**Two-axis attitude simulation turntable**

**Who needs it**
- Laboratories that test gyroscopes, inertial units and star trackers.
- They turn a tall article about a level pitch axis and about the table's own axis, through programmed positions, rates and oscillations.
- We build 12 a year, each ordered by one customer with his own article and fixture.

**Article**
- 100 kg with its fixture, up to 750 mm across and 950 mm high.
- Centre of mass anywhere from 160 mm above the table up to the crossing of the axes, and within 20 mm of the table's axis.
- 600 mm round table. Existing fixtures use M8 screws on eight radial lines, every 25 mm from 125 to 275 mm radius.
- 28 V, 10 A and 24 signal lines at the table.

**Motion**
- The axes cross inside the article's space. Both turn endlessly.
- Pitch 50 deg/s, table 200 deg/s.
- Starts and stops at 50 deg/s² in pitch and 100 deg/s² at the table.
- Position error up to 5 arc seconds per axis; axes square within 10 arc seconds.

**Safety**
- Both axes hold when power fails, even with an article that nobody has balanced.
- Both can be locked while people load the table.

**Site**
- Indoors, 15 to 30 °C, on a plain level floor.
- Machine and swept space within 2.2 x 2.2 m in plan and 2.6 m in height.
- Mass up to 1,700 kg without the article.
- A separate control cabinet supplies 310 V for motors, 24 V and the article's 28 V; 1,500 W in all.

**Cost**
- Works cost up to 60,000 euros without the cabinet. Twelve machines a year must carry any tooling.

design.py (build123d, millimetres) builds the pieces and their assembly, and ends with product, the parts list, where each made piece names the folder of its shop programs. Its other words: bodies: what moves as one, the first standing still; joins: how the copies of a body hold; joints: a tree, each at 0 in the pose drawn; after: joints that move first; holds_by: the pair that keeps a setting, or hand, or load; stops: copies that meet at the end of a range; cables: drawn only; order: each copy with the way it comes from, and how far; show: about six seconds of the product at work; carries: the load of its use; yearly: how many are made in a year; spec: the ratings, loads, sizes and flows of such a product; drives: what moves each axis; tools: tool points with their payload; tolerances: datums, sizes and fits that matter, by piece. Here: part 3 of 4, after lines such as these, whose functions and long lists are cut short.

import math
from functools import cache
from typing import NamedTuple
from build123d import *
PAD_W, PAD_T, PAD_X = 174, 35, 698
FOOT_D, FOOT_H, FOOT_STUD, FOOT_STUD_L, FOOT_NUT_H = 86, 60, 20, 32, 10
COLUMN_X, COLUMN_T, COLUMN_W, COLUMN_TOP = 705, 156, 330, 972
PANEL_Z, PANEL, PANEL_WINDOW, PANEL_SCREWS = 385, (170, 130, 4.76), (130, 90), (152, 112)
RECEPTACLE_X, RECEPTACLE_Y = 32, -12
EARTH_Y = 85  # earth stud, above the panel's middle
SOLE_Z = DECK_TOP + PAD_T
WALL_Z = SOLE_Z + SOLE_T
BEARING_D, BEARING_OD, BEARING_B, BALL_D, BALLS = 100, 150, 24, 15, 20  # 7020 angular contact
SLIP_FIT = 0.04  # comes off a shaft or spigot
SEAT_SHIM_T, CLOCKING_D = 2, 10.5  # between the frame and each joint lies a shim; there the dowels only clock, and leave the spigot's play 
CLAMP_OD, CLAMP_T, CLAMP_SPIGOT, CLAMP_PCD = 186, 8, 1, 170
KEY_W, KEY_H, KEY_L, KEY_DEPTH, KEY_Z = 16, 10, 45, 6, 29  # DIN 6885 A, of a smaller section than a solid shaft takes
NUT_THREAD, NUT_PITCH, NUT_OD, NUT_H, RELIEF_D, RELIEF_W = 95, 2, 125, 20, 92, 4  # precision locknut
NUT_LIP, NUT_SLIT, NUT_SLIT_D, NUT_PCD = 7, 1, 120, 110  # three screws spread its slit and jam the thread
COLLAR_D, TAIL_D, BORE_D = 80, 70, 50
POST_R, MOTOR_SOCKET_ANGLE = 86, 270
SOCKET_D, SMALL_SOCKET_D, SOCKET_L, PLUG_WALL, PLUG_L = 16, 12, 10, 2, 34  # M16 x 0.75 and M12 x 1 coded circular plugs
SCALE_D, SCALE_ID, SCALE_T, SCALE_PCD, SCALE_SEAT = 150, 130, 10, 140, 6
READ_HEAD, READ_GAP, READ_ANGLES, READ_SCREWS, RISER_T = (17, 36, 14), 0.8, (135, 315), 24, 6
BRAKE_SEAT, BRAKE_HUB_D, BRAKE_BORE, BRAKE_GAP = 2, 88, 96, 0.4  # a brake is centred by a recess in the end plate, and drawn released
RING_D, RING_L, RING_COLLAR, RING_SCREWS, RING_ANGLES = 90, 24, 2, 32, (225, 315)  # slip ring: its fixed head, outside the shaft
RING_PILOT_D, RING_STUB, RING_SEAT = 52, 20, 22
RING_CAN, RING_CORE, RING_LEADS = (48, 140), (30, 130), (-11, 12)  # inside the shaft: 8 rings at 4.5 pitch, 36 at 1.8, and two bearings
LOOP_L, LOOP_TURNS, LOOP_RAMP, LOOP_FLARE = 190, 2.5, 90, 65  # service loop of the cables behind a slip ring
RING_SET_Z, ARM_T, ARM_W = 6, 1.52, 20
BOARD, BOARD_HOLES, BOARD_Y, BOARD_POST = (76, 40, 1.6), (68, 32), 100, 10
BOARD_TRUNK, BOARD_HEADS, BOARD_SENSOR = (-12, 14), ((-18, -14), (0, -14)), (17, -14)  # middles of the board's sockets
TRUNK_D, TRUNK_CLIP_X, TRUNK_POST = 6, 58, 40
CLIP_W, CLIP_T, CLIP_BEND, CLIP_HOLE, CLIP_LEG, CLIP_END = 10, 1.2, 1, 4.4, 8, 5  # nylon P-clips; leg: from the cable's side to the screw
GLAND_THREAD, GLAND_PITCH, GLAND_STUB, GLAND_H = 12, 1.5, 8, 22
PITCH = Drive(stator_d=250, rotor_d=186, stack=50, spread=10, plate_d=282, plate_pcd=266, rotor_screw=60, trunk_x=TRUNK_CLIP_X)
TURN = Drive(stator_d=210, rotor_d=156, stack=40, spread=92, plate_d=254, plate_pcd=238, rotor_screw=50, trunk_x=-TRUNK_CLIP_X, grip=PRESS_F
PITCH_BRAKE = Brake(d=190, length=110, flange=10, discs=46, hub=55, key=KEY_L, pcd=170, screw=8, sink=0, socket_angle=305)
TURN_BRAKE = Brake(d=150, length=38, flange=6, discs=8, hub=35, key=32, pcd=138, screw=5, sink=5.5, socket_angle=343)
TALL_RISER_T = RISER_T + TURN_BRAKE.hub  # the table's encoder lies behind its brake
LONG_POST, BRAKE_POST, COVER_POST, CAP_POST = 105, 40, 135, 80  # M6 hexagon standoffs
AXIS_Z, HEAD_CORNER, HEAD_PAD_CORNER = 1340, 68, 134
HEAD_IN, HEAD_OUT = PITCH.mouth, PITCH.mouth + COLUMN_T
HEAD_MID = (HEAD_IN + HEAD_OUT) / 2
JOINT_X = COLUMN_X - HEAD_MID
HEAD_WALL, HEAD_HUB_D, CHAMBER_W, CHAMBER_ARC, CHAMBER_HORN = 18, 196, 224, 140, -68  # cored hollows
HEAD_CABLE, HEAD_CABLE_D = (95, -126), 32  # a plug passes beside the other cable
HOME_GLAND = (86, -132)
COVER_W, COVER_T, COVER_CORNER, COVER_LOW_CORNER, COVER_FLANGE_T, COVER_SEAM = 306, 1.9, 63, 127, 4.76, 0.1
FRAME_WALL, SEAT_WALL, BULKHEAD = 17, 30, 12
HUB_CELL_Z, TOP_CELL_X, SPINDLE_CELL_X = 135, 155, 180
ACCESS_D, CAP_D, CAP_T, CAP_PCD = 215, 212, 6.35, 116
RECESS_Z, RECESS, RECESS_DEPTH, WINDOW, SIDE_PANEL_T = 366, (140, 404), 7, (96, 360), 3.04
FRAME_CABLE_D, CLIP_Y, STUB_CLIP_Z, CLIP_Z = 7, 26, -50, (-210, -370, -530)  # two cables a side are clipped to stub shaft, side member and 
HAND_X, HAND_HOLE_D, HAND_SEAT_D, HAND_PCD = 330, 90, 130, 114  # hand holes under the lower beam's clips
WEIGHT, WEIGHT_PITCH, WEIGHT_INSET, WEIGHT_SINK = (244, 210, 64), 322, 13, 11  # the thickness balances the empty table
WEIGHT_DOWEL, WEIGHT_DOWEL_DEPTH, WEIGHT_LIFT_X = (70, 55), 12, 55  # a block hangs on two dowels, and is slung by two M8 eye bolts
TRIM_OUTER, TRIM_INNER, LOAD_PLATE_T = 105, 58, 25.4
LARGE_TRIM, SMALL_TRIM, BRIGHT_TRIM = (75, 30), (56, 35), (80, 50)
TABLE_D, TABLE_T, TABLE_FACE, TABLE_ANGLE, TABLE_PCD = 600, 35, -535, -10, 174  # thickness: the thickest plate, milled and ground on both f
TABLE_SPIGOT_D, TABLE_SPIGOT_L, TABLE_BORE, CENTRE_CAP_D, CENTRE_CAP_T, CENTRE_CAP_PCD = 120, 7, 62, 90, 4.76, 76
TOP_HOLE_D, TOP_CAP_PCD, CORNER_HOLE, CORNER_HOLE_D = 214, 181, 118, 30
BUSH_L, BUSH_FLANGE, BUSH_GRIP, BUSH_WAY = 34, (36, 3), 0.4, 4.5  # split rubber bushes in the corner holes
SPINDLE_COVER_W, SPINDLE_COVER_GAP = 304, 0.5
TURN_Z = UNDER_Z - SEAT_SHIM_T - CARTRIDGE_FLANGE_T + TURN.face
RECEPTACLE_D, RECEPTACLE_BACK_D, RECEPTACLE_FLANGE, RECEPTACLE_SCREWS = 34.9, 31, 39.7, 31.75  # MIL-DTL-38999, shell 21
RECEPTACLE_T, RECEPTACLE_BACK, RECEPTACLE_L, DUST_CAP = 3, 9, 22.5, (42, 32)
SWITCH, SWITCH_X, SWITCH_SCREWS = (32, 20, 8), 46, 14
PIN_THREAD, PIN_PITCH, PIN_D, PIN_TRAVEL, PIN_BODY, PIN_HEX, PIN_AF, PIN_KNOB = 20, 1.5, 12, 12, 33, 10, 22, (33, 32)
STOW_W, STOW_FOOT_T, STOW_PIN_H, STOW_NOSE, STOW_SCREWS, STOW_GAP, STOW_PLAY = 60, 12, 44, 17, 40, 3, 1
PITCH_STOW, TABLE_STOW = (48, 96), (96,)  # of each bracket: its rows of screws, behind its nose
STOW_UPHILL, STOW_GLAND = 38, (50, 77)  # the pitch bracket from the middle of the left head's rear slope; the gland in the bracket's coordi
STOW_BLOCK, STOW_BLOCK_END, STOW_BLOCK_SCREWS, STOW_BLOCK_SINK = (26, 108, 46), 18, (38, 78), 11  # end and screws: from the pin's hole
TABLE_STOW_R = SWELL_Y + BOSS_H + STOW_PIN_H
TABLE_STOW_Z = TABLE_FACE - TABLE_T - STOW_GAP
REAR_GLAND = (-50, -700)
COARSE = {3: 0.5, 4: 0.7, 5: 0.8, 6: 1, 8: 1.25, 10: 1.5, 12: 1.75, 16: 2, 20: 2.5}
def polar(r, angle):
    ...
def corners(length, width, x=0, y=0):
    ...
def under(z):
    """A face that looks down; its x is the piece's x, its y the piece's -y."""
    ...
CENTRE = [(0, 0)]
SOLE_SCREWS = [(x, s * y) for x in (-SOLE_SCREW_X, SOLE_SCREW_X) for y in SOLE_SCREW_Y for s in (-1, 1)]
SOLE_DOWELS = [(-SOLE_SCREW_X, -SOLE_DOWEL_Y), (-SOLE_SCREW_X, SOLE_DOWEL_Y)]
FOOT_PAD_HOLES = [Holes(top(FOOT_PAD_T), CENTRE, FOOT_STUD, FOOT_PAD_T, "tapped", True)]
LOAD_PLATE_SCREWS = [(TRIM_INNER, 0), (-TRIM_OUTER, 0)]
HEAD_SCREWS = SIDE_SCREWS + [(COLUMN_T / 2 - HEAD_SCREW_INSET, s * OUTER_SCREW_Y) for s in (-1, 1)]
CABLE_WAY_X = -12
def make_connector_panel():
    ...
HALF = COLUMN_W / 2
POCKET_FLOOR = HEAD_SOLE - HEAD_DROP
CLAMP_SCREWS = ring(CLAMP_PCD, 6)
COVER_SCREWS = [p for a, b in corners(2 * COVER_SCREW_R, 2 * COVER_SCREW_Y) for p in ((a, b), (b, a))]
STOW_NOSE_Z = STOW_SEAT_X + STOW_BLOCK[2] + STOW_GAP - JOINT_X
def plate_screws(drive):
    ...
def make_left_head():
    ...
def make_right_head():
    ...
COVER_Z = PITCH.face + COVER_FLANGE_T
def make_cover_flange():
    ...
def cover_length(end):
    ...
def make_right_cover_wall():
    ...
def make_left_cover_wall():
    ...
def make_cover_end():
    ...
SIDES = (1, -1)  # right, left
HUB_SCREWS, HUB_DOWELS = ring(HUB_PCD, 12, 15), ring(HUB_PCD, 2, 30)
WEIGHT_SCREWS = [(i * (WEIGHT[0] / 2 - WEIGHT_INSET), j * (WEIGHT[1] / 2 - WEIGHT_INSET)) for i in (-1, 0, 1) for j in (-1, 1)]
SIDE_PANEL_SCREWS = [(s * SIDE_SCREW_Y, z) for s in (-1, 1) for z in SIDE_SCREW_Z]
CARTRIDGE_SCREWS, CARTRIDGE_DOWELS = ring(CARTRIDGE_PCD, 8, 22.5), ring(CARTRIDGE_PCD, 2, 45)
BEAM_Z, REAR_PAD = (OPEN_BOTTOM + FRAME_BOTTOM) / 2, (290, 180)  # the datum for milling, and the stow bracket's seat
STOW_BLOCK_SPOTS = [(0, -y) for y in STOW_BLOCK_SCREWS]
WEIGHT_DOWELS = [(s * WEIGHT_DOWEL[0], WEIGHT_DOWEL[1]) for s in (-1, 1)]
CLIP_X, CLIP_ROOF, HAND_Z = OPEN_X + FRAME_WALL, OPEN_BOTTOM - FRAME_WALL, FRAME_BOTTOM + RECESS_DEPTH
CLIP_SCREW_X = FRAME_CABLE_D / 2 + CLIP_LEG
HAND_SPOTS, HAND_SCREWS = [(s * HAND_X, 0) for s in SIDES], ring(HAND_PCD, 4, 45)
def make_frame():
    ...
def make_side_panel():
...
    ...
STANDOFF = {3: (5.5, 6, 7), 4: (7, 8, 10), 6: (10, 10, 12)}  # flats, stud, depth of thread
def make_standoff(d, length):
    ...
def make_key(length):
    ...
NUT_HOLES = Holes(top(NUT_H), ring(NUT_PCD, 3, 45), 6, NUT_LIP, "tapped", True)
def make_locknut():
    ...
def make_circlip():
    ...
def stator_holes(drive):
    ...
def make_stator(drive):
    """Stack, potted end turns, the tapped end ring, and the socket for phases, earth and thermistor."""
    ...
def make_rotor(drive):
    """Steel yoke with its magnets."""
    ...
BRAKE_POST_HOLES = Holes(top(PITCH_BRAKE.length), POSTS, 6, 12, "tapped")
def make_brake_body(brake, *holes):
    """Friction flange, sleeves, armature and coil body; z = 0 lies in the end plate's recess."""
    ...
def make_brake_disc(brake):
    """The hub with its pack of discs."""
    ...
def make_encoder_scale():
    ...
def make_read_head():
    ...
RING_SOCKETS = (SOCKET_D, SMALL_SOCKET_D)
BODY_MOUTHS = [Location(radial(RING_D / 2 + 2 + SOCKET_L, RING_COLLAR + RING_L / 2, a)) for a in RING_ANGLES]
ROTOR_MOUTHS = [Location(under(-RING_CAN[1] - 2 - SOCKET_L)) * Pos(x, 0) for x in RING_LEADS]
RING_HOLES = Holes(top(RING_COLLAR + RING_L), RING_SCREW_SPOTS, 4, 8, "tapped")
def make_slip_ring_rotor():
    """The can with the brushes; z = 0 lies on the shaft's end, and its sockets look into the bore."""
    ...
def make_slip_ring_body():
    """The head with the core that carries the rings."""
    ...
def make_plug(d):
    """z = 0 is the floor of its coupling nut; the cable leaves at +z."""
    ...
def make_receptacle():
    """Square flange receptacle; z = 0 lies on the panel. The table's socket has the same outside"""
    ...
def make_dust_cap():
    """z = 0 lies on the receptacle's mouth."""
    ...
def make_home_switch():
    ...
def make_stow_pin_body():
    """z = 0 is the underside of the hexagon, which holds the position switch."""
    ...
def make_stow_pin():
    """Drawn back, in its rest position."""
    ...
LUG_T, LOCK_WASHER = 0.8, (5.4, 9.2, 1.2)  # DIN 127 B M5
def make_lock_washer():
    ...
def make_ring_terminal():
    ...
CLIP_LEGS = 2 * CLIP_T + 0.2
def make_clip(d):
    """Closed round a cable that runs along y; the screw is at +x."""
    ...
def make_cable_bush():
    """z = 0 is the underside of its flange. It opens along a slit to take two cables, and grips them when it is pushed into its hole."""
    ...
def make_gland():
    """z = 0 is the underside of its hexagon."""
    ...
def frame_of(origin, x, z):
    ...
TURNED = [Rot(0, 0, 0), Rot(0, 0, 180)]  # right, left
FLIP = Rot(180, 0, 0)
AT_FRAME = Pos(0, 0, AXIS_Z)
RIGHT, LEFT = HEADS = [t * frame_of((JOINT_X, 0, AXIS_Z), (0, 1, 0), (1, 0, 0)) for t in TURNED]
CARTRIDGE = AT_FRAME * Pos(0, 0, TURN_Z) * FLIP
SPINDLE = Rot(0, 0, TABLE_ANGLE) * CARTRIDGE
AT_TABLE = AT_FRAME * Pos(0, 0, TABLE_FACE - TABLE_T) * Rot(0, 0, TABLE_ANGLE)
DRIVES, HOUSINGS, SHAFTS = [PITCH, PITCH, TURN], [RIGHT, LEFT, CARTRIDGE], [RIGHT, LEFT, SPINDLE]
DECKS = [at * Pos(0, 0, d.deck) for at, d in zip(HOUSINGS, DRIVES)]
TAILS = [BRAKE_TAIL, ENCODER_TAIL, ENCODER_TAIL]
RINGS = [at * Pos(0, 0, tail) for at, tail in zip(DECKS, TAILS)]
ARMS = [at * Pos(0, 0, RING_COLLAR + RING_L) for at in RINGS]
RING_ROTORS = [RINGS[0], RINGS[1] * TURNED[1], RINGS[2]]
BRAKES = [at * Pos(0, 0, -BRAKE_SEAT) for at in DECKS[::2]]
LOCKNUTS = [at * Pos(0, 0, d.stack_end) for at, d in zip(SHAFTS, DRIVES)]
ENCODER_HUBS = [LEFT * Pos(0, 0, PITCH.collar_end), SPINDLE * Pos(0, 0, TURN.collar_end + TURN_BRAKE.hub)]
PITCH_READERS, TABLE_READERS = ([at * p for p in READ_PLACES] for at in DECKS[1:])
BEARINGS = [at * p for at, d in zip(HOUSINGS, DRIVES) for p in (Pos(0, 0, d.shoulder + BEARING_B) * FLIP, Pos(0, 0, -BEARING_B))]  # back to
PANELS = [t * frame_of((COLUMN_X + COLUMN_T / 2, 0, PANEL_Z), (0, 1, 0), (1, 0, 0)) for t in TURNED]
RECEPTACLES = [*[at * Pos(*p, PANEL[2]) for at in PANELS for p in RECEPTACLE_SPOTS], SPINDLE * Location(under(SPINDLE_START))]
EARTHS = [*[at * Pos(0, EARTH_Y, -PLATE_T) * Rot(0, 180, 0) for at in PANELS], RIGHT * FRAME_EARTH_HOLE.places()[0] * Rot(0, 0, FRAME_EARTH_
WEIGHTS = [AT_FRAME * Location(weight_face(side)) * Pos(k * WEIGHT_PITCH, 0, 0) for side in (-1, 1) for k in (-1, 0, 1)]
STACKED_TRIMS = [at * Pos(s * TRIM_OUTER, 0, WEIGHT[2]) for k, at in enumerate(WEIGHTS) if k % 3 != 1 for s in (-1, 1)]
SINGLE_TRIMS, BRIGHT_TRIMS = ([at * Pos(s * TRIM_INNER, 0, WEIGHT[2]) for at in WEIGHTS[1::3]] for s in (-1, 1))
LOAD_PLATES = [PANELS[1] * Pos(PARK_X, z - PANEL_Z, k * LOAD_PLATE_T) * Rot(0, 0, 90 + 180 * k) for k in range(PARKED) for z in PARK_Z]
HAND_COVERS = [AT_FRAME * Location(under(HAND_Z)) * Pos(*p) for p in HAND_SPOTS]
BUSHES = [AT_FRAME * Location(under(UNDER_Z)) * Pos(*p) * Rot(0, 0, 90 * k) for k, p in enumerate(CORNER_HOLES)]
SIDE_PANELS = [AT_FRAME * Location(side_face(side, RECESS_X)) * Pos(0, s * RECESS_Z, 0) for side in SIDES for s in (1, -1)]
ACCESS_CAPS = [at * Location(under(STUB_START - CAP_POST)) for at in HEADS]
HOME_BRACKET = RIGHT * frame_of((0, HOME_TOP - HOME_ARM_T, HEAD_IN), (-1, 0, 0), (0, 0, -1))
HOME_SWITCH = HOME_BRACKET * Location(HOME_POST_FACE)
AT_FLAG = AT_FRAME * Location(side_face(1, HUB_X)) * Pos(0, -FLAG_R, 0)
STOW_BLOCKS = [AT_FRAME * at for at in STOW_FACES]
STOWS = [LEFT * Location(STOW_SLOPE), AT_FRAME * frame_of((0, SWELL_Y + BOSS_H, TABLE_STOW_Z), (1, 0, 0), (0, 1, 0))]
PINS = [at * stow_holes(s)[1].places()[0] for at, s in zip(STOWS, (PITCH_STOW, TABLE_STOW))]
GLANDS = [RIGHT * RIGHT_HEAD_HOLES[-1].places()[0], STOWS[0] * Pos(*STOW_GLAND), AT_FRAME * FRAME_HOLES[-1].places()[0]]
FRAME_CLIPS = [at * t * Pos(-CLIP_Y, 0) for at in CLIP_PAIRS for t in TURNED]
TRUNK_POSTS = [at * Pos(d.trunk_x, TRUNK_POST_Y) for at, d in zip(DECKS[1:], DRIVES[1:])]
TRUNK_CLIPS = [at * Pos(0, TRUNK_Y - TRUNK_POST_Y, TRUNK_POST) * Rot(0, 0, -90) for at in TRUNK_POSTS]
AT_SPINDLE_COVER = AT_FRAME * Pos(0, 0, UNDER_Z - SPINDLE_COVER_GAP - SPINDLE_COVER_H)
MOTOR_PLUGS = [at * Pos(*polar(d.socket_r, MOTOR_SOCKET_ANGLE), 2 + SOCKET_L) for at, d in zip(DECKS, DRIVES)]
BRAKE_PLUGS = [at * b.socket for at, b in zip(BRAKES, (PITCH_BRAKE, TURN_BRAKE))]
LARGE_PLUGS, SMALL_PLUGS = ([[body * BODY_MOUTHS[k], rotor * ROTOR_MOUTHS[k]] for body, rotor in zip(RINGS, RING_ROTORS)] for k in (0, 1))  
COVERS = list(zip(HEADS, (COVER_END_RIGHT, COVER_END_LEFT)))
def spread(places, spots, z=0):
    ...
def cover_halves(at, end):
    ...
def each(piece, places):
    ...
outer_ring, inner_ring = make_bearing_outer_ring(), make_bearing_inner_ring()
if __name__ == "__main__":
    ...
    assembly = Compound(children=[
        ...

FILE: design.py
        *each(make_cap_screw(16, 50), spread([t * Pos(PAD_X, 0, WALL_Z) for t in TURNED], SOLE_SCREWS)),  # Upright screw
        *each(make_dowel(30), spread([t * Pos(PAD_X, 0, SOLE_Z - 15) for t in TURNED], SOLE_DOWELS)),  # Upright dowel
        *each(make_connector_panel(), PANELS),  # Connector panel
        *each(make_button_screw(5, 12), spread(PANELS, corners(*PANEL_SCREWS), PANEL[2])),  # Panel screw
        *each(make_receptacle(), RECEPTACLES[:4:2]),  # Receptacle
        RECEPTACLES[1] * make_receptacle(),  # Supply receptacle-1
        RECEPTACLES[3] * make_receptacle(),  # Signal receptacle-1
        RECEPTACLES[4] * make_receptacle(),  # Table socket-1
        *each(make_button_screw(3, 8), spread(RECEPTACLES, SOCKET_SCREWS, RECEPTACLE_T)),  # Receptacle screw
        *each(make_dust_cap(), spread(RECEPTACLES[:4], CENTRE, RECEPTACLE_L)),  # Dust cap
        *each(make_button_screw(5, 20), spread(PANELS, [(0, EARTH_Y)])),  # Earth screw
        *each(make_cap_screw(5, 10), spread(EARTHS[2:], CENTRE, LUG_T + LOCK_WASHER[2])),  # Frame earth screw
        *each(make_ring_terminal(), EARTHS),  # Earth terminal
        *each(make_lock_washer(), spread(EARTHS, CENTRE, LUG_T)),  # Earth lock washer
        *each(make_nut(5, 8, 4.7), spread(EARTHS[:2], CENTRE, LUG_T + LOCK_WASHER[2])),  # Earth nut
        *each(make_load_plate(), LOAD_PLATES),  # Load plate
        *each(make_sunk_screw(8, 40), spread(LOAD_PLATES, LOAD_PLATE_SCREWS, LOAD_PLATE_T)),  # Load plate screw

        RIGHT * make_right_head(),  # Right head-1
        LEFT * make_left_head(),  # Left head-1
        *each(make_cap_screw(12, 40), spread([t * Pos(COLUMN_X, 0, AXIS_Z + POCKET_FLOOR) for t in TURNED], HEAD_SCREWS)),  # Head screw
        *each(make_cover_flange(), spread(HEADS, CENTRE, PITCH.face)),  # Cover flange
        *each(make_right_cover_wall(), cover_halves(*COVERS[0])),  # Right cover wall
        *each(make_left_cover_wall(), cover_halves(*COVERS[1])),  # Left cover wall
        *each(make_cover_end(), [at * Pos(0, 0, COVER_Z + cover_length(end)) for at, end in COVERS]),  # Cover end
        *each(make_button_screw(3, 10), spread(HEADS, COVER_SCREWS, COVER_Z)),  # Cover screw

        RIGHT * make_right_stub_shaft(),  # Right stub shaft-1
        LEFT * make_left_stub_shaft(),  # Left stub shaft-1
        SPINDLE * make_spindle(),  # Spindle-1
        *each(outer_ring, BEARINGS),  # Bearing outer ring
        *each(inner_ring, BEARINGS),  # Bearing inner ring
        *each(make_inner_spacer(), spread(HEADS, CENTRE, PITCH.shoulder + BEARING_B)),  # Inner spacer
        *each(make_outer_spacer(), spread(HEADS, CENTRE, PITCH.shoulder + BEARING_B)),  # Outer spacer
        SPINDLE * Pos(0, 0, TURN.shoulder + BEARING_B) * make_spindle_spacer(),  # Spindle spacer-1
        *each(make_clamp_ring(), [RIGHT * Pos(0, 0, CLAMP_SPIGOT), LEFT * Pos(0, 0, CLAMP_SPIGOT + CLAMP_T) * FLIP, CARTRIDGE * Pos(0, 0, CLAMP_SPIGOT)]),  # Clamp ring
        *each(make_cap_screw(6, 16), spread(HOUSINGS, CLAMP_SCREWS, CLAMP_SPIGOT + CLAMP_T)),  # Clamp ring screw

        *each(make_key(KEY_L), [*[at * Location(key_seat(ROTOR_KEY)) for at in SHAFTS], RIGHT * Location(key_seat(PITCH_BRAKE_KEY))]),  # Key
        SPINDLE * Location(key_seat(TURN_BRAKE_KEY)) * make_key(TURN_BRAKE.key),  # Short key-1
        *each(make_pitch_rotor_hub(), HEADS),  # Pitch rotor hub
        SPINDLE * make_table_rotor_hub(),  # Table rotor hub-1
        *each(make_locknut(), LOCKNUTS),  # Locknut
        *each(make_set_screw(6, NUT_LIP + NUT_SLIT), spread(LOCKNUTS, NUT_HOLES.spots, NUT_H)),  # Locknut screw
        *each(make_stator(PITCH), HEADS),  # Pitch stator
        *each(make_rotor(PITCH), HEADS),  # Pitch rotor
        CARTRIDGE * make_stator(TURN),  # Table stator-1
        SPINDLE * make_rotor(TURN),  # Table rotor-1
        *each(make_cap_screw(5, PITCH.rotor_screw), spread(HEADS, ROTOR_SCREWS, PITCH.stack_end)),  # Pitch rotor screw
        *each(make_cap_screw(5, TURN.rotor_screw), spread([SPINDLE], ROTOR_SCREWS, TURN.stack_end)),  # Table rotor screw
        RIGHT * Pos(0, 0, PITCH.face) * make_brake_end_plate(),  # Brake end plate-1
        LEFT * Pos(0, 0, PITCH.face) * make_encoder_end_plate(),  # Encoder end plate-1
        CARTRIDGE * Pos(0, 0, TURN.face) * make_table_end_plate(),  # Table end plate-1
        *each(make_cap_screw(6, 35), [p for at, d in zip(DECKS, DRIVES) for p in spread([at], plate_screws(d))]),  # End plate screw
        *each(make_sunk_screw(6, 20), [p for at, d in zip(DECKS, DRIVES) for p in spread([at], stator_screws(d))]),  # Stator screw

        BRAKES[0] * make_brake_body(PITCH_BRAKE, BRAKE_POST_HOLES),  # Brake body-1
        BRAKES[0] * make_brake_disc(PITCH_BRAKE),  # Brake disc-1
        *each(make_cap_screw(8, 120), spread(BRAKES[:1], PITCH_BRAKE.screws, PITCH_BRAKE.length)),  # Brake screw
        RIGHT * Pos(0, 0, CIRCLIP_Z) * make_circlip(),  # Circlip-1
        BRAKES[1] * make_brake_body(TURN_BRAKE),  # Table brake body-1
        SPINDLE * Pos(0, 0, TURN.deck - BRAKE_SEAT) * make_brake_disc(TURN_BRAKE),  # Table brake disc-1
        *each(make_cap_screw(5, 40), spread(BRAKES[1:], TURN_BRAKE.screws, TURN_BRAKE.length - TURN_BRAKE.sink)),  # Table brake screw
        *each(make_encoder_hub(), ENCODER_HUBS),  # Encoder hub
        *each(make_set_screw(6, 10), [at * h.places()[0] for at in ENCODER_HUBS for h in ENCODER_SET_HOLES]),  # Encoder set screw
        *each(make_encoder_scale(), spread(ENCODER_HUBS, CENTRE, SCALE_SEAT)),  # Encoder scale
        *each(make_button_screw(3, 16), spread(ENCODER_HUBS, SCALE_SCREWS, SCALE_SEAT + SCALE_T)),  # Scale screw
        *each(make_riser(), PITCH_READERS),  # Riser
        *each(make_tall_riser(), TABLE_READERS),  # Tall riser
        *each(make_read_head(), spread(PITCH_READERS, CENTRE, RISER_T) + spread(TABLE_READERS, CENTRE, TALL_RISER_T)),  # Read head
        *each(make_cap_screw(3, 25), spread(PITCH_READERS, READ_SPOTS, RISER_T + READ_HEAD[2])),  # Read head screw
        *each(make_cap_screw(3, 60), spread(TABLE_READERS, READ_SPOTS, TALL_RISER_T + READ_HEAD[2])),  # Long read head screw
        *each(make_standoff(3, BOARD_POST), spread(DECKS[1:], BOARD_POSTS)),  # Board standoff
        *each(make_junction_board(), spread(DECKS[1:], [(0, BOARD_Y)], BOARD_POST)),  # Junction board
        *each(make_button_screw(3, 6), spread(DECKS[1:], BOARD_POSTS, BOARD_POST + BOARD[2])),  # Board screw
        *each(make_slip_ring_rotor(), RING_ROTORS),  # Slip ring rotor
        *each(make_slip_ring_body(), RINGS),  # Slip ring body
        *each(make_set_screw(6, 10), [at * h.places(RING_PILOT_D / 2 + 10 - TAIL_D / 2 - SLIP_FIT / 2)[0] for at, d, tail in zip(SHAFTS, DRIVES, TAILS) for h in ring_set_holes(d.deck + tail)]),  # Slip ring set screw
        *each(make_standoff(6, BRAKE_POST), spread(BRAKES[:1], POSTS, PITCH_BRAKE.length)),  # Short standoff
        *each(make_standoff(6, LONG_POST), spread(DECKS[1:], POSTS)),  # Long standoff
        *each(make_torque_arm(), ARMS),  # Torque arm
        *each(make_button_screw(4, 8), spread(ARMS, RING_SCREW_SPOTS, ARM_T)),  # Slip ring screw
        *each(make_plug(SOCKET_D), MOTOR_PLUGS),  # Plug
        *each(make_plug(SOCKET_D), LARGE_PLUGS[0]),  # Power plug
        *each(make_plug(SOCKET_D), LARGE_PLUGS[1] + LARGE_PLUGS[2]),  # Signal plug
        *each(make_plug(SMALL_SOCKET_D), SMALL_PLUGS[0] + SMALL_PLUGS[2]),  # Supply plug
        *each(make_plug(SMALL_SOCKET_D), SMALL_PLUGS[1]),  # Feedback plug
        *each(make_plug(SMALL_SOCKET_D), BRAKE_PLUGS),  # Brake plug
        *each(make_standoff(4, TRUNK_POST), TRUNK_POSTS + spread([at * Location(under(STUB_START)) for at in HEADS], STUB_CLIP_SPOTS)),  # Clip standoff
        *each(make_clip(TRUNK_D), TRUNK_CLIPS),  # Trunk clip
        *each(make_clip(FRAME_CABLE_D), FRAME_CLIPS),  # Frame clip
        *each(make_button_screw(4, 10), [*spread(FRAME_CLIPS, [(CLIP_SCREW_X, 0)], CLIP_LEGS), *spread(TRUNK_POSTS, CENTRE, TRUNK_POST + CLIP_LEGS)]),  # Clip screw
        *each(make_gland(), GLANDS),  # Gland
        *each(make_cable_bush(), BUSHES),  # Cable bush

        AT_FRAME * make_frame(),  # Frame-1
        *each(make_hub_shim(), spread(HEADS, CENTRE, STUB_FACE - SEAT_SHIM_T)),  # Hub shim
        *each(make_cap_screw(12, 50), spread([at * Location(under(STUB_FACE - SEAT_SHIM_T - SEAT_WALL)) for at in HEADS], HUB_SCREWS)),  # Hub screw
        *each(make_dowel(30), spread(HEADS, HUB_DOWELS, STUB_FACE - 15)),  # Hub dowel
        *each(make_standoff(6, CAP_POST), spread([at * Location(under(STUB_START)) for at in HEADS], CAP_SCREWS)),  # Cap standoff
        *each(make_access_cap(), ACCESS_CAPS),  # Access cap
        *each(make_sunk_screw(6, 16), spread(ACCESS_CAPS, CAP_SCREWS, CAP_T)),  # Access cap screw
        *each(make_side_panel(), SIDE_PANELS),  # Side panel
        *each(make_button_screw(4, 12), spread(SIDE_PANELS, SIDE_PANEL_SCREWS, SIDE_PANEL_T)),  # Side panel screw
        *each(make_hand_hole_cover(), HAND_COVERS),  # Hand hole cover
        *each(make_button_screw(4, 12), spread(HAND_COVERS, HAND_SCREWS, SIDE_PANEL_T)),  # Hand hole screw
        *each(make_dowel(30), spread(WEIGHTS, WEIGHT_DOWELS, -WEIGHT_DOWEL_DEPTH)),  # Counterweight dowel
        *each(make_counterweight(), WEIGHTS),  # Counterweight
        *each(make_cap_screw(8, 65), spread(WEIGHTS, WEIGHT_SCREWS, WEIGHT[2] - WEIGHT_SINK)),  # Counterweight screw
        *each(make_large_trim_weight(), STACKED_TRIMS),  # Large trim weight
        *each(make_small_trim_weight(), spread(STACKED_TRIMS, CENTRE, LARGE_TRIM[1]) + SINGLE_TRIMS),  # Small trim weight
        *each(make_bright_trim_weight(), BRIGHT_TRIMS),  # Bright trim weight
        *each(make_cap_screw(8, 70), spread(STACKED_TRIMS, CENTRE, LARGE_TRIM[1] + SMALL_TRIM[1] - TRIM_SEAT[1])),  # Long trim screw
        *each(make_cap_screw(8, 40), spread(SINGLE_TRIMS, CENTRE, SMALL_TRIM[1] - TRIM_SEAT[1])),  # Short trim screw
        *each(make_cap_screw(8, 55), spread(BRIGHT_TRIMS, CENTRE, BRIGHT_TRIM[1] - TRIM_SEAT[1])),  # Bright trim screw

        CARTRIDGE * make_cartridge(),  # Cartridge-1
        CARTRIDGE * Pos(0, 0, CARTRIDGE_SEAT - SEAT_SHIM_T) * make_cartridge_shim(),  # Cartridge shim-1
        *each(make_cap_screw(10, 35), spread([CARTRIDGE], CARTRIDGE_SCREWS, TURN.face)),  # Cartridge screw
        *each(make_dowel(24), spread([CARTRIDGE], CARTRIDGE_DOWELS, CARTRIDGE_SEAT + 11 - 24)),  # Cartridge dowel
        CARTRIDGE * Location(under(TURN.shoulder)) * make_labyrinth_cap(),  # Labyrinth cap-1
        *each(make_sunk_screw(6, 25), spread([CARTRIDGE * Location(under(TURN.shoulder))], TOP_CAP_SCREWS, TOP_CAP_H)),  # Labyrinth cap screw
        AT_TABLE * make_table(),  # Table-1
        *each(make_cap_screw(10, 45), spread([AT_TABLE], TABLE_SCREWS, TABLE_T - TABLE_SINK)),  # Table screw
        *each(make_dowel(30), spread([AT_TABLE], TABLE_DOWELS, -15)),  # Table dowel
        AT_TABLE * Pos(0, 0, TABLE_T - CENTRE_CAP_T) * make_centre_cap(),  # Centre cap-1
        *each(make_sunk_screw(4, 10), spread([AT_TABLE], CENTRE_CAP_SCREWS, TABLE_T)),  # Centre cap screw
        *each(make_standoff(6, COVER_POST), spread([CARTRIDGE], COVER_POSTS, TURN.face)),  # Cover standoff
        AT_SPINDLE_COVER * make_spindle_cover(),  # Spindle cover-1
        *each(make_spindle_cover_side(), [AT_SPINDLE_COVER * t * frame_of((SPINDLE_COVER_W / 2 - COVER_T, 0, 0), (0, 1, 0), (1, 0, 0)) for t in TURNED]),  # Spindle cover side
        *each(make_button_screw(6, 10), spread([AT_SPINDLE_COVER * FLIP], COVER_POSTS)),  # Spindle cover screw

        AT_FLAG * make_home_flag(),  # Home flag-1
        *each(make_cap_screw(5, 35), [AT_FLAG * p for p in FLAG_HOLES[0].places(-FLAG_HOLES[0].seat[1])]),  # Flag screw
        HOME_BRACKET * make_home_bracket(),  # Home bracket-1
        *each(make_cap_screw(6, 20), [HOME_BRACKET * p for p in HOME_BRACKET_HOLES[0].places()]),  # Home bracket screw
        HOME_SWITCH * make_home_switch(),  # Home switch-1
        *each(make_cap_screw(3, 10), spread([HOME_SWITCH], HOME_BRACKET_HOLES[1].spots, SWITCH[2] - 3)),  # Home switch screw
        STOWS[0] * make_pitch_stow_bracket(),  # Pitch stow bracket-1
        STOWS[1] * make_table_stow_bracket(),  # Table stow bracket-1
        *each(make_cap_screw(8, 25), [at * p for at, s in zip(STOWS, (PITCH_STOW, TABLE_STOW)) for p in stow_holes(s)[0].places()]),  # Stow bracket screw
        *each(make_stow_block(), STOW_BLOCKS),  # Stow block
        *each(make_cap_screw(10, 50), spread(STOW_BLOCKS, STOW_BLOCK_SPOTS, STOW_BLOCK[2] - STOW_BLOCK_SINK)),  # Stow block screw
        *each(make_stow_pin_body(), PINS),  # Stow pin body
        *each(make_stow_pin(), PINS),  # Stow pin
    ])


# ================================================================ the product
WHITE, BLACK = "#f1f2f4 paint", "blackened steel"
S235, DC01, C45, CRMO, SHEET_AL, BAR_AL, SS304 = "mild steel S235", "steel DC01", "steel C45", "alloy steel 42CrMo4", "aluminium 5052-H32", "aluminium 6061-T6", "stainless steel 304"
# The weldments and the heads are stress relieved before they are milled.
# The frame is heat treated to T6, and the shafts come from quenched and tempered bar; the programs leave that out
MADE = {
    (S235, WHITE): ["Deck", "End tube", "Middle tube", "Apron", "Pad", "Foot pad", "Sole", "Inner wall", "Outer wall", "End wall", "Rib", "Column top", "Cover flange"],
    (DC01, WHITE): ["Right cover wall", "Left cover wall", "Cover end", "Spindle cover", "Spindle cover side"],
    (C45, WHITE): ["Foot"],
    ("cast iron", WHITE): ["Right head", "Left head"],
    ("aluminium A356", WHITE): ["Frame"],
    (SHEET_AL, "#dcd8dc paint"): ["Side panel", "Connector panel", "Hand hole cover"],
    (SHEET_AL, "#a9a8a0 paint"): ["Access cap"],
    (CRMO, BLACK): ["Right stub shaft", "Left stub shaft", "Spindle"],
    (S235, "ground steel"): ["Shim"],
    (C45, "ground steel"): ["Inner spacer", "Outer spacer", "Spindle spacer"],
    (S235, BLACK): ["Counterweight", "Load plate", "Hub shim", "Cartridge shim"],
    (C45, BLACK): ["Large trim weight", "Small trim weight", "Clamp ring", "Pitch rotor hub", "Table rotor hub", "Brake end plate", "Encoder end plate", "Table end plate",
                   "Encoder hub", "Cartridge", "Labyrinth cap", "Home bracket", "Pitch stow bracket", "Table stow bracket", "Stow block"],
    (SS304, "stainless steel"): ["Table", "Centre cap", "Bright trim weight", "Torque arm"],
    (BAR_AL, "anodised aluminium"): ["Riser", "Tall riser"],
    ("brass C360", "brass"): ["Home flag"],
    ("FR4", "green"): ["Junction board"]}
# Screws on frame and table and set screws go in with medium threadlocker. The hub screws get 45 N m only, as their heads bear on aluminium.
SCREWS = {
    "ISO4762 M16x50": ["Upright screw"], "ISO4762 M12x50": ["Hub screw"], "ISO4762 M10x35": ["Cartridge screw"], "ISO4762 M10x45": ["Table screw"], "ISO4762 M10x50": ["Stow block screw"],
    "ISO4762 M8x120": ["Brake screw"], "ISO4762 M8x70": ["Long trim screw"], "ISO4762 M8x55": ["Bright trim screw"], "ISO4762 M8x40": ["Short trim screw"],
    "ISO4762 M8x25": ["Stow bracket screw"], "ISO4762 M6x35": ["End plate screw"], "ISO4762 M6x20": ["Home bracket screw"], "ISO4762 M6x16": ["Clamp ring screw"],
    "ISO4762 M5x60": ["Pitch rotor screw"], "ISO4762 M5x50": ["Table rotor screw"], "ISO4762 M5x40": ["Table brake screw"], "ISO4762 M5x35": ["Flag screw"],
    "ISO4762 M3x60": ["Long read head screw"], "ISO4762 M3x25": ["Read head screw"], "ISO4762 M3x10": ["Home switch screw"],
    "ISO10642 M8x40": ["Load plate screw"], "ISO10642 M6x20": ["Stator screw"], "ISO4026 M6x10": ["Encoder set screw", "Slip ring set screw"], "ISO4026 M6x8": ["Locknut screw"]}
BRIGHT_PARTS = {
    "ISO4762 M12x40": ["Head screw"], "ISO4762 M8x65": ["Counterweight screw"], "ISO7380 M6x10": ["Spindle cover screw"], "ISO7380 M5x12": ["Panel screw"],
    "ISO7380 M4x12": ["Side panel screw", "Hand hole screw"], "ISO7380 M5x20": ["Earth screw"], "ISO4762 M5x10": ["Frame earth screw"], "ISO7380 M4x10": ["Clip screw"],
    "ISO7380 M4x8": ["Slip ring screw"], "ISO7380 M3x16": ["Scale screw"], "ISO7380 M3x10": ["Cover screw"], "ISO7380 M3x8": ["Receptacle screw"], "ISO7380 M3x6": ["Board screw"],
    "ISO10642 M6x25": ["Labyrinth cap screw"], "ISO10642 M6x16": ["Access cap screw"], "ISO10642 M4x10": ["Centre cap screw"], "ISO4035 M20": ["Foot nut"], "ISO4032 M5": ["Earth nut"],
    "ISO2338 10x30": ["Upright dowel", "Hub dowel", "Table dowel", "Counterweight dowel"], "ISO2338 10x24": ["Cartridge dowel"]}


def thread(male, d, pitch, start, end):
    return {"male": male, "d": d, "pitch": pitch, "from": list(start), "to": list(end)}


def tapped(*groups):
    return [thread(False, h.d, h.pitch, a.position, b.position) for h in groups if h.kind == "tapped" for a, b in zip(h.places(), h.places(-h.depth))]


def socket_thread(mouth, d=SOCKET_D, male=True):
    return thread(male, d, 0.75 if d == SOCKET_D else 1, mouth.position, (mouth * Pos(0, 0, -SOCKET_L)).position)


def bearing_seats(d, fit, *levels):
    return {"features": [{"at": [0, 0, z], "d": d, "size": fit} for z in levels]}


def unit(name, material, finish, grams, *threads):
    return {"bought": name, "material": material, "finish": finish, "grams": grams, **({"threads": list(threads)} if threads else {})}


def standoff_unit(d, length):
    flats, stud, depth = STANDOFF[d]
    return unit(f"male-female hexagon standoff M{d} x {length} + {stud}, {flats} across flats, steel", "steel", "zinc steel", round(0.0068 * flats ** 2 * length),
                thread(True, d, COARSE[d], (0, 0, 0), (0, 0, -stud)), thread(False, d, COARSE[d], (0, 0, length), (0, 0, length - depth)))


def plug_unit(d, insert):
    return unit(f"shielded circular cable plug M{d} with cable clamp, {insert}", "brass", "nickel", 35 if d == SOCKET_D else 22, socket_thread(Pos(), d, male=False))


def receptacle_unit(insert):
    return unit(f"MIL-DTL-38999 III flange receptacle, shell 21, {insert}", "aluminium", "#1c1e1c paint", 55, thread(True, RECEPTACLE_D, 2, (0, 0, RECEPTACLE_L), (0, 0, RECEPTACLE_L - 14)))


def stator_threads(drive):
    return socket_thread(Pos(*polar(drive.socket_r, MOTOR_SOCKET_ANGLE), drive.deck + 2 + SOCKET_L)), *tapped(stator_holes(drive))


def nut_thread(drive):
    return thread(True, NUT_THREAD, NUT_PITCH, (0, 0, drive.stack_end + NUT_H), (0, 0, drive.stack_end - 2 + RELIEF_W))


BEARING = "angular contact ball bearing 7020 AC P4, 100 x 150 x 24, matched for light preload, greased"
PITCH_MOTOR = "frameless torque motor 250 x 50, 70 N m rated, 200 N m peak, 310 V, 4 A, 12 A peak, with thermistor and tapped end ring"
TABLE_MOTOR = "frameless torque motor 210 x 40, 40 N m rated, 105 N m peak, 310 V, 3.3 A, 9 A peak, with thermistor and tapped end ring"
BRAKE = "spring-applied five-disc brake 600 N m, 24 V 80 W, bore 70, 190 x 110, with flange"
TABLE_BRAKE = "spring-applied holding brake 60 N m, 24 V 30 W, bore 70, 150 x 38, with flange"
ENCODER = "absolute optical angle encoder, 150 ring, 26 bit, BiSS-C, 5 V 1.25 W"
SLIP_RING = "slip ring 48 x 166 with a 90 head, gold on gold, 8 rings of 10 A 600 V and, behind a barrier with reinforced insulation, 36 of 2 A 60 V; coded sockets at both ends"
STOW_PIN = "index plunger M20x1.5, pin 12, travel 12, 4 kN, with rest position and 24 V position switch"
BOUGHT = {
    "Bearing outer ring": unit(BEARING, "bearing steel", "ground steel", 520),
    "Bearing inner ring": unit(BEARING, "bearing steel", "ground steel", 730),
    "Locknut": unit("precision bearing locknut M95x2, 125 x 20, slit for three axial locking screws", "steel", "blackened steel", 750,
                    thread(False, NUT_THREAD, NUT_PITCH, (0, 0, 0), (0, 0, NUT_H)), *tapped(NUT_HOLES)),
    "Key": unit("parallel key DIN6885 A 16 x 10 x 45, steel C45", C45, "bright steel", 52),
    "Short key": unit("parallel key DIN6885 A 16 x 10 x 32, steel C45", C45, "bright steel", 36),
    "Circlip": {**unit("shaft circlip DIN 471 70 x 2.5, groove 67 x 2.65", "spring steel", "blackened spring steel", 22), "flexible": True},
    "Pitch stator": unit(PITCH_MOTOR, "laminated silicon steel, copper, potted", "copper", 9900, *stator_threads(PITCH)),
    "Pitch rotor": unit(PITCH_MOTOR, "steel yoke with neodymium magnets", "nickel", 5900),
    "Table stator": unit(TABLE_MOTOR, "laminated silicon steel, copper, potted", "copper", 6200, *stator_threads(TURN)),
    "Table rotor": unit(TABLE_MOTOR, "steel yoke with neodymium magnets", "nickel", 2330),
    "Brake body": unit(BRAKE, S235, "zinc steel", 12100, socket_thread(PITCH_BRAKE.socket, SMALL_SOCKET_D), *tapped(BRAKE_POST_HOLES)),
    "Brake disc": unit(BRAKE, "steel hub, aluminium discs with linings", "black linings", 2500),
    "Table brake body": unit(TABLE_BRAKE, S235, "zinc steel", 2400, socket_thread(TURN_BRAKE.socket, SMALL_SOCKET_D)),
    "Table brake disc": unit(TABLE_BRAKE, "steel hub, aluminium disc with linings", "black linings", 720),
    "Encoder scale": unit("ring scale of an " + ENCODER, "stainless steel", "polished steel", 340),
    "Read head": unit("read head of an " + ENCODER, "aluminium", "dark grey paint", 18),
    "Slip ring rotor": unit(SLIP_RING, "aluminium", "black anodised aluminium", 400, *map(socket_thread, ROTOR_MOUTHS, RING_SOCKETS)),
    "Slip ring body": unit(SLIP_RING, "aluminium", "black anodised aluminium", 650, *tapped(RING_HOLES), *map(socket_thread, BODY_MOUTHS, RING_SOCKETS)),
    # No plug fits a socket of another voltage or circuit.
    "Plug": plug_unit(SOCKET_D, "6 contacts, 630 V 16 A, code 1"),
    "Power plug": plug_unit(SOCKET_D, "6 contacts, 630 V 16 A, code 2"),
    "Signal plug": plug_unit(SOCKET_D, "24 contacts, 60 V 1 A"),
    "Supply plug": plug_unit(SMALL_SOCKET_D, "L-coded, 4 contacts and earth, 63 V 16 A"),
    "Feedback plug": plug_unit(SMALL_SOCKET_D, "12 contacts, 30 V 1.5 A"),
    "Brake plug": plug_unit(SMALL_SOCKET_D, "A-coded, 4 contacts, 250 V 4 A"),
    "Receptacle": receptacle_unit("key N, insert 21-16, 600 V 13 A"),
    "Supply receptacle": receptacle_unit("key A, insert 21-11, 23 A"),
    "Signal receptacle": receptacle_unit("key B, insert 21-35, 79 signal contacts"),
    "Table socket": unit("push-pull flange socket, keyed, 2 power contacts of 13 A and 37 of 7.5 A, flange 39.7", "aluminium", "nickel", 55),
    "Dust cap": unit("screw-on protective cap for a shell 21 receptacle", "PA6", "black plastic", 25, thread(False, RECEPTACLE_D, 2, (0, 0, 0), (0, 0, -12))),
    "Earth terminal": unit("tubular earth lug M5 for 2.5 mm2", "tinned copper", "tin", 2),
    "Earth lock washer": unit("spring lock washer M5, DIN 127 B, 5.1 x 9.2 x 1.2", "spring steel", "zinc steel", 0.4),
    "Home switch": unit("flat inductive proximity switch 32 x 20 x 8, 5 mm on all metals, 24 V, PNP", "PBT", "black plastic", 25),
    "Stow pin body": unit(STOW_PIN, "steel", "blackened steel", 66, thread(True, PIN_THREAD, PIN_PITCH, (0, 0, 0), (0, 0, -PIN_BODY))),
    "Stow pin": unit(STOW_PIN, "hardened steel pin with a PA6 knob", "black", 66),
    "Frame clip": {**unit("nylon P-clip 7 mm, 10 wide, M4, black", "PA6", "black plastic", 0.7), "flexible": True},
    "Trunk clip": {**unit("nylon P-clip 6 mm, 10 wide, M4, black", "PA6", "black plastic", 0.65), "flexible": True},
    "Cable bush": unit("split rubber cable bush for a 30 hole, 34 long, two ways for 4 to 8 mm", "rubber EPDM", "black rubber", 28),
    "Gland": {"bought": "GLAND M12", "finish": "black plastic"},
    "Board standoff": standoff_unit(3, BOARD_POST), "Short standoff": standoff_unit(6, BRAKE_POST), "Long standoff": standoff_unit(6, LONG_POST),
    "Clip standoff": standoff_unit(4, TRUNK_POST), "Cap standoff": standoff_unit(6, CAP_POST), "Cover standoff": standoff_unit(6, COVER_POST)}
PIECES = {
    **{name: {"folder": name.lower().replace(" ", "_"), "material": material, "finish": finish} for (material, finish), names in MADE.items() for name in names},
    **{name: {"bought": size, "finish": BLACK} for size, names in SCREWS.items() for name in names},
    **{name: {"bought": size, "finish": "stainless steel"} for size, names in BRIGHT_PARTS.items() for name in names},
    **BOUGHT}
for name, drive in (("Right stub shaft", PITCH), ("Left stub shaft", PITCH), ("Spindle", TURN)):
    PIECES[name]["threads"] = [nut_thread(drive)]
PIECES["Foot"]["threads"] = [thread(True, FOOT_STUD, COARSE[FOOT_STUD], (0, 0, FOOT_H), (0, 0, FOOT_H + FOOT_STUD_L))]
PIECES["Foot pad"]["threads"] = tapped(*FOOT_PAD_HOLES)
for name in ("End tube", "Middle tube"):
    PIECES[name]["inside"] = "#17181a paint"


def of(name, count=1, group=0, groups=1):
    """Names of the copies in so many groups of count, from that group on."""
    return [f"{name}-{k + 1}" for k in range(group * count, (group + groups) * count)]


SHAFT_NAMES = ["Right stub shaft-1", "Left stub shaft-1", "Spindle-1"]
HOUSING_NAMES = ["Right head-1", "Left head-1", "Cartridge-1"]
HUB_NAMES = ["Pitch rotor hub-1", "Pitch rotor hub-2", "Table rotor hub-1"]
STATOR_NAMES, ROTOR_NAMES = ([f"Pitch {part}-1", f"Pitch {part}-2", f"Table {part}-1"] for part in ("stator", "rotor"))
ROTOR_SCREW_NAMES = [of("Pitch rotor screw", 6), of("Pitch rotor screw", 6, 1), of("Table rotor screw", 6)]
PLATE_NAMES = ["Brake end plate-1", "Encoder end plate-1", "Table end plate-1"]
SPACER_NAMES = ["Inner spacer-1", "Inner spacer-2", "Spindle spacer-1"]
COVER_WALL_NAMES = [of("Right cover wall", 2), of("Left cover wall", 2)]
RING_PLUG_NAMES = [(of("Power plug", 2), of("Supply plug", 2)), (of("Signal plug", 2), of("Feedback plug", 2)), (of("Signal plug", 2, 1), of("Supply plug", 2, 1))]
BODY_PLUG_NAMES, ROTOR_PLUG_NAMES = ([[large[end], small[end]] for large, small in RING_PLUG_NAMES] for end in (0, 1))
RISER_NAMES, READ_SCREW_NAMES = [of("Riser", 2), of("Tall riser", 2)], [of("Read head screw", 4), of("Long read head screw", 4)]


def turning(j):
    """What turns with the shaft of joint j: 0 right, 1 left, 2 table."""
    brake = (["Brake disc-1", "Key-4", "Circlip-1"], [], ["Table brake disc-1", "Short key-1"])[j]
    encoder = [*of("Encoder hub", 1, j - 1), *of("Encoder set screw", 2, j - 1), *of("Encoder scale", 1, j - 1), *of("Scale screw", 6, j - 1)] if j else []
    return [SHAFT_NAMES[j], *of("Bearing inner ring", 2, j), SPACER_NAMES[j], *of("Key", 1, j), HUB_NAMES[j], *of("Locknut", 1, j), *of("Locknut screw", 3, j), ROTOR_NAMES[j],
            *ROTOR_SCREW_NAMES[j], *of("Slip ring rotor", 1, j), *ROTOR_PLUG_NAMES[j], *of("Slip ring set screw", 2, j), *brake, *encoder]


FRAME_BODY = [
    "Frame-1", *turning(0), *turning(1), *of("Hub shim", 2), *of("Hub screw", 24), *of("Hub dowel", 4), *of("Cap standoff", 8), *of("Access cap", 2), *of("Access cap screw", 8),
    *of("Side panel", 4), *of("Side panel screw", 32), *of("Hand hole cover", 2), *of("Hand hole screw", 8),
    *of("Counterweight", 6), *of("Counterweight dowel", 12), *of("Counterweight screw", 36), *of("Large trim weight", 8), *of("Small trim weight", 10),
    *of("Bright trim weight", 2), *of("Long trim screw", 8), *of("Short trim screw", 2), *of("Bright trim screw", 2), "Home flag-1", *of("Flag screw", 2),
    "Cartridge-1", "Cartridge shim-1", *of("Cartridge screw", 8), *of("Cartridge dowel", 2), "Labyrinth cap-1", *of("Labyrinth cap screw", 6), *of("Bearing outer ring", 2, 2), "Clamp ring-3",
    *of("Clamp ring screw", 6, 2), "Table stator-1", "Table end plate-1", *of("End plate screw", 8, 2), *of("Stator screw", 4, 2), "Table brake body-1", *of("Table brake screw", 6),
    *RISER_NAMES[1], *of("Read head", 2, 1), *READ_SCREW_NAMES[1], *of("Board standoff", 4, 1), "Junction board-2", *of("Board screw", 4, 1),
    "Slip ring body-3", *of("Long standoff", 2, 1), "Torque arm-3", *of("Slip ring screw", 2, 2), "Plug-3", "Brake plug-2", *BODY_PLUG_NAMES[2],
    *of("Cover standoff", 4), "Spindle cover-1", *of("Spindle cover side", 2), *of("Spindle cover screw", 4),
    "Table stow bracket-1", *of("Stow bracket screw", 2, 2), "Stow pin body-2", *of("Stow block", 2), *of("Stow block screw", 4), "Gland-3", *of("Cable bush", 3),
    *of("Frame clip", 20), *of("Clip screw", 20), *of("Clip standoff", 1, 1, 5), "Trunk clip-2", "Clip screw-22", "Earth terminal-3", "Earth lock washer-3", "Frame earth screw-1"]

TABLE_BODY = ["Table-1", *turning(2), *of("Table screw", 8), *of("Table dowel", 2), "Centre cap-1", *of("Centre cap screw", 2), "Table socket-1", *of("Receptacle screw", 4, 4)]


def joined(how, ones, others):
    return [[a, b, how] for a in ones for b in others]


JOINS = [  # MAG fillet welds on base and uprights, TIG on the covers
    *joined("weld", ["Deck-1"], [*of("End tube", 2), "Middle tube-1", *of("Apron", 6), *of("Pad", 2)]),
    *joined("weld", ["End tube-1"], [*of("Apron", 3), "Foot pad-2", "Foot pad-3"]), *joined("weld", ["End tube-2"], [*of("Apron", 3, 1), "Foot pad-1", "Foot pad-4"]),
    *joined("weld", ["Middle tube-1"], of("Apron", 6)),
    *[join for j in (0, 1) for join in (
        *joined("weld", of("Sole", 1, j) + of("Column top", 1, j), of("Inner wall", 1, j) + of("Outer wall", 1, j) + of("End wall", 2, j)),
        *joined("weld", of("End wall", 2, j), of("Inner wall", 1, j) + of("Outer wall", 1, j)),
        *joined("weld", of("Sole", 1, j), of("Rib", 4, j)),
        *[join for k in (2 * j, 2 * j + 1) for join in joined("weld", of("End wall", 1, k), of("Rib", 2, k))],
        *joined("weld", of("Cover flange", 1, j) + of("Cover end", 1, j), COVER_WALL_NAMES[j]), [*COVER_WALL_NAMES[j], "weld"],
        *joined("press", of("Upright dowel", 2, j), of("Pad", 1, j)), *joined("press", of("Hub dowel", 2, j), [SHAFT_NAMES[j]]))],
    *joined("weld", ["Spindle cover-1"], of("Spindle cover side", 2)),
    *joined("press", of("Cartridge dowel", 2) + of("Bearing outer ring", 2, 2), ["Cartridge-1"]), *joined("press", of("Table dowel", 2) + of("Bearing inner ring", 2, 2), ["Spindle-1"]),
    *joined("press", of("Counterweight dowel", 12) + of("Cable bush", 3), ["Frame-1"])]


# ---------------------------------------------------------------- cables
def cable(d, finish, body, *runs, loop=()):
    """runs: a place, then corners in its coordinates. Every corner is rounded to 3.3 diameters. loop: the points and directions that it starts with."""
    way = [p for p, _ in loop[-1:]] + [(run[0] * Pos(*p)).position for run in runs for p in run[1:]]
    legs = [(b - a).normalized() for a, b in zip(way, way[1:])]
    through = list(loop) or [(way[0], legs[0])]
    for corner, before, after in zip(way[1:], legs, legs[1:]):
        half = math.radians(before.get_angle(after)) / 2
        reach, r = 3.3 * d * math.tan(half), 3.3 * d
        crown = [(corner + (after - before).normalized() * r * (1 / math.cos(half) - 1), (before + after).normalized())] if half > 0.4 else []
        through += [(corner - before * reach, before), *crown, (corner + after * reach, after)]
    through.append((way[-1], legs[-1]))
    return {"d": d, "finish": finish, "through": [[body, [round(v, 2) for v in p], [round(v, 3) for v in t]] for p, t in through]}


POWER, SIGNAL, SENSOR = "orange rubber", "green rubber", "black rubber"
INLET_Y, INLET_Z = PANEL_Z + RECEPTACLE_Y - AXIS_Z, HEAD_OUT + PANEL[2] - RECEPTACLE_BACK
LANE_Z, LANE_STEP = HEAD_MID + CABLE_WAY_X, 5.5
PLUG_END, RING_PLUG_R = 2 + PLUG_L, RING_D / 2 + 2 + PLUG_L
BOARD_TOP = BOARD_POST + BOARD[2]


def up_the_column(side, lane, height):
    """From a receptacle up the column, through the head's chamber and out under the end cover, to that height above the end plate."""
    low, high = side * (RECEPTACLE_X + lane * LANE_STEP), side * (HEAD_CABLE[0] + lane * LANE_STEP)
    return [(low, INLET_Y, INLET_Z), (low, INLET_Y, LANE_Z), (low, POCKET_FLOOR + 20, LANE_Z), (high, HEAD_CABLE[1] - 60, LANE_Z), (high, HEAD_CABLE[1], LANE_Z), (high, HEAD_CABLE[1], PITCH.deck + height)]


def to_slip_ring(j, side):
    """In the left column both cables start at the signal receptacle, and one crosses over."""
    way, y, z = up_the_column(side, 1, ring_level(j)), INLET_Y + 8, LANE_Z + 25
    if j and side < 0:
        x = way[0][0]
        way[:2] = [(RECEPTACLE_X, y, INLET_Z), (RECEPTACLE_X, y, z), (RECEPTACLE_X, y + 120, z), (x, y + 260, z), (x, y + 400, LANE_Z)]
    return way


SENSOR_Z, GROOVE_R, GLAND_BEND = STOW_NOSE_Z + STOW_GLAND[1], (HEAD_HUB_D + PITCH.room_d) / 4, GLAND_H + 14
SENSOR_RISE = [(RECEPTACLE_X, INLET_Y - 9, INLET_Z), (RECEPTACLE_X, INLET_Y - 9, SENSOR_Z), (RECEPTACLE_X, POCKET_FLOOR + 20, SENSOR_Z)]


def to_motor(drive, height):
    return [(*polar(drive.socket_r, MOTOR_SOCKET_ANGLE), z) for z in (height, PLUG_END)]


def to_board(socket, height):
    return [(socket[0], BOARD_Y + socket[1], z) for z in (height, BOARD_TOP)]


def ring_level(j):
    return TAILS[j] + RING_COLLAR + RING_L / 2


def service_loop(j, plug, end_r=CLIP_Y, inset=0):
    """From a plug on the rotor of slip ring j, wound along the shaft's bore. It gives 180 mm, so the ring can be drawn out and unplugged."""
    start, wound = RING_LEADS[plug], (BORE_D - FRAME_CABLE_D - 1) / 2

    def spot(s):
        rise, fall = min(s / LOOP_RAMP, 1), min((LOOP_L - s) / LOOP_RAMP, 1)
        turned = (s - LOOP_RAMP * (rise - rise ** 2 / 2 + (1 - fall) ** 2 / 2)) / (LOOP_L - LOOP_RAMP)
        r = wound - inset + sum((end - wound) * (1 + math.cos(math.pi * min(run / LOOP_FLARE, 1))) / 2 for end, run in ((abs(start), s), (end_r, LOOP_L - s)))
        return (RING_ROTORS[j] * Pos(*polar(math.copysign(r, start), 360 * LOOP_TURNS * turned), -RING_CAN[1] - PLUG_END - s)).position
    return [(spot(s), (spot(s + 0.1) - spot(s - 0.1)).normalized()) for s in range(0, LOOP_L + 1, 5)]


def through_frame(j, lane, corner, height):
    """From a stub shaft down the side member, along the lower beam and through a bush into the spindle cover."""
    lift, y = CLIP_T + FRAME_CABLE_D / 2, CLIP_Y * lane
    x, wall, roof = JOINT_X + STUB_START - TRUNK_POST - lift, CLIP_X + lift, CLIP_ROOF - lift
    way = [(x, y, 0), (x, y, CLIP_Z[0] + 60), (wall, y, CLIP_Z[0] + 15), (wall, y, roof), (HAND_X - 25, y, roof),
           (SPINDLE_CELL_X - 10, math.copysign(58, corner[1]) + 12 * lane, BEAM_Z), (*corner, BEAM_Z), (*corner, TURN_Z - TURN.deck - height)]
    return AT_FRAME, *[(SIDES[j] * a, b, c) for a, b, c in way]


def to_ring(j, plug, *radii):
    return [(*polar(RING_PLUG_R + r, RING_ANGLES[plug]), ring_level(j)) for r in radii]


def to_brake(brake, *radii):
    return [(*polar(brake.d / 2 + PLUG_END + r, brake.socket_angle), brake.socket.position.Z - BRAKE_SEAT) for r in radii]


TRUNK_Z, OUTER_WAY, INNER_WAY = TRUNK_POST + CLIP_T + TRUNK_D / 2, CORNER_HOLE + BUSH_WAY, CORNER_HOLE - BUSH_WAY
HEX_Y, EARTH_WIRE = PIN_BODY + PIN_HEX / 2, "#9bc43a plastic"
LUG_END, EARTH_INSET = (18, 0, 2.8), (FRAME_CABLE_D + 3) / 2
BRAKE_FORK, TABLE_BRAKE_LEAD = ring_level(2) + 6, to_brake(TURN_BRAKE, 20, 0)
CABLES = [
    *[c for j in (0, 1) for c in (
        cable(8, POWER, "base", (HEADS[j], *up_the_column(-1, -1, 80)), (DECKS[j], *to_motor(PITCH, 80))),
        *[cable(8, (POWER, SIGNAL)[j], "base", (HEADS[j], *to_slip_ring(j, side)), (DECKS[j], *to_ring(j, plug, 30, 0))) for plug, side in enumerate((-1, 1))],
        cable(3, EARTH_WIRE, "base", (PANELS[j], *[(-RECEPTACLE_X, y, z) for y, z in ((RECEPTACLE_Y + 9, PANEL[2] - RECEPTACLE_BACK), (RECEPTACLE_Y + 9, -38), (EARTH_Y, -38))]),
              (EARTHS[j], (RECEPTACLE_X, *LUG_END[1:]), LUG_END)))],
    cable(3, EARTH_WIRE, "frame", (RIGHT, (CLIP_Y - EARTH_INSET, 0, STUB_START - LUG_END[2])), (EARTHS[2], (LUG_END[0] + 14, *LUG_END[1:]), LUG_END), loop=service_loop(0, 0, inset=EARTH_INSET)),
    cable(5, SENSOR, "base", (RIGHT, *up_the_column(1, -1, PITCH_BRAKE.socket.position.Z - BRAKE_SEAT)), (DECKS[0], *to_brake(PITCH_BRAKE, 0))),
    cable(TRUNK_D, SIGNAL, "base", (LEFT, *up_the_column(1, -1, 60)), (DECKS[1], (POST_R + 40, -20, 60), (POST_R + 34, 60, TRUNK_Z + 14), (POST_R, TRUNK_Y, TRUNK_Z), *to_board(BOARD_TRUNK, TRUNK_Z))),
    cable(4, SENSOR, "base", (RIGHT, *SENSOR_RISE, (HOME_GLAND[0], HOME_GLAND[1] - 90, SENSOR_Z), (*HOME_GLAND, SENSOR_Z), *[(x, HOME_GLAND[1], HEAD_IN - GLAND_BEND) for x in (HOME_GLAND[0], SWITCH[1] / 2)])),
    cable(4, SENSOR, "base", (LEFT, *SENSOR_RISE, (-HOME_GLAND[0], HOME_GLAND[1] - 90, SENSOR_Z), *[(*polar(GROOVE_R + 2, a), SENSOR_Z) for a in (220, 200, 180, 160)]),
          (STOWS[0], (*STOW_GLAND, GROOVE_R - (HALF + HEAD_CORNER) / math.sqrt(2) - 4), (*STOW_GLAND, STOW_PIN_H), *[(x, HEX_Y, STOW_PIN_H) for x in (STOW_GLAND[0], PIN_AF / 2)])),
    *[c for j, body, z in ((1, "base", RISER_T + READ_HEAD[2]), (2, "frame", TALL_RISER_T + READ_HEAD[2])) for c in (
        cable(4, SIGNAL, body, (DECKS[j], *[(*polar(READ_R, READ_ANGLES[0]), z + up) for up in (0, 30)], *to_board(BOARD_HEADS[0], z + 30))),
        cable(4, SIGNAL, body, (DECKS[j], *[(*polar(READ_R, READ_ANGLES[1]), z + up) for up in (0, 20)], (POST_R + 26, -20, z + 20), (POST_R + 14, 50, z + 20), *to_board(BOARD_HEADS[1], z + 20))))],
    cable(FRAME_CABLE_D, POWER, "frame", through_frame(0, 1, (OUTER_WAY, OUTER_WAY), 97), (DECKS[2], *to_motor(TURN, 97)), loop=service_loop(0, 0)),
    cable(FRAME_CABLE_D, POWER, "frame", through_frame(0, -1, (INNER_WAY, INNER_WAY), ring_level(2)), (DECKS[2], *to_ring(2, 1, 0)), loop=service_loop(0, 1)),
    cable(4, SENSOR, "frame", (DECKS[2], *[(x, y, BRAKE_FORK) for x, y, _ in to_ring(2, 1, 0, 30) + TABLE_BRAKE_LEAD[:1]], *TABLE_BRAKE_LEAD)),
    cable(FRAME_CABLE_D, SIGNAL, "frame", through_frame(1, 1, (INNER_WAY, INNER_WAY), ring_level(2)), (DECKS[2], *to_ring(2, 0, 0)), loop=service_loop(1, 0)),
    cable(TRUNK_D, SIGNAL, "frame", through_frame(1, -1, (OUTER_WAY, -OUTER_WAY), TRUNK_Z), (DECKS[2], (6 - POST_R, TRUNK_Y, TRUNK_Z), *to_board(BOARD_TRUNK, TRUNK_Z)), loop=service_loop(1, 1)),
    cable(4, SENSOR, "frame", (AT_FRAME, *[(x, TABLE_STOW_R, TABLE_STOW_Z - HEX_Y) for x in (-PIN_AF / 2, REAR_GLAND[0])], *[(REAR_GLAND[0], y, REAR_GLAND[1]) for y in (TABLE_STOW_R, CORNER_HOLE)],
                               (-CORNER_HOLE, 70, REAR_GLAND[1]), (-INNER_WAY, -INNER_WAY, REAR_GLAND[1])), (DECKS[2], (-INNER_WAY, INNER_WAY, 97), *to_board(BOARD_SENSOR, 97))),
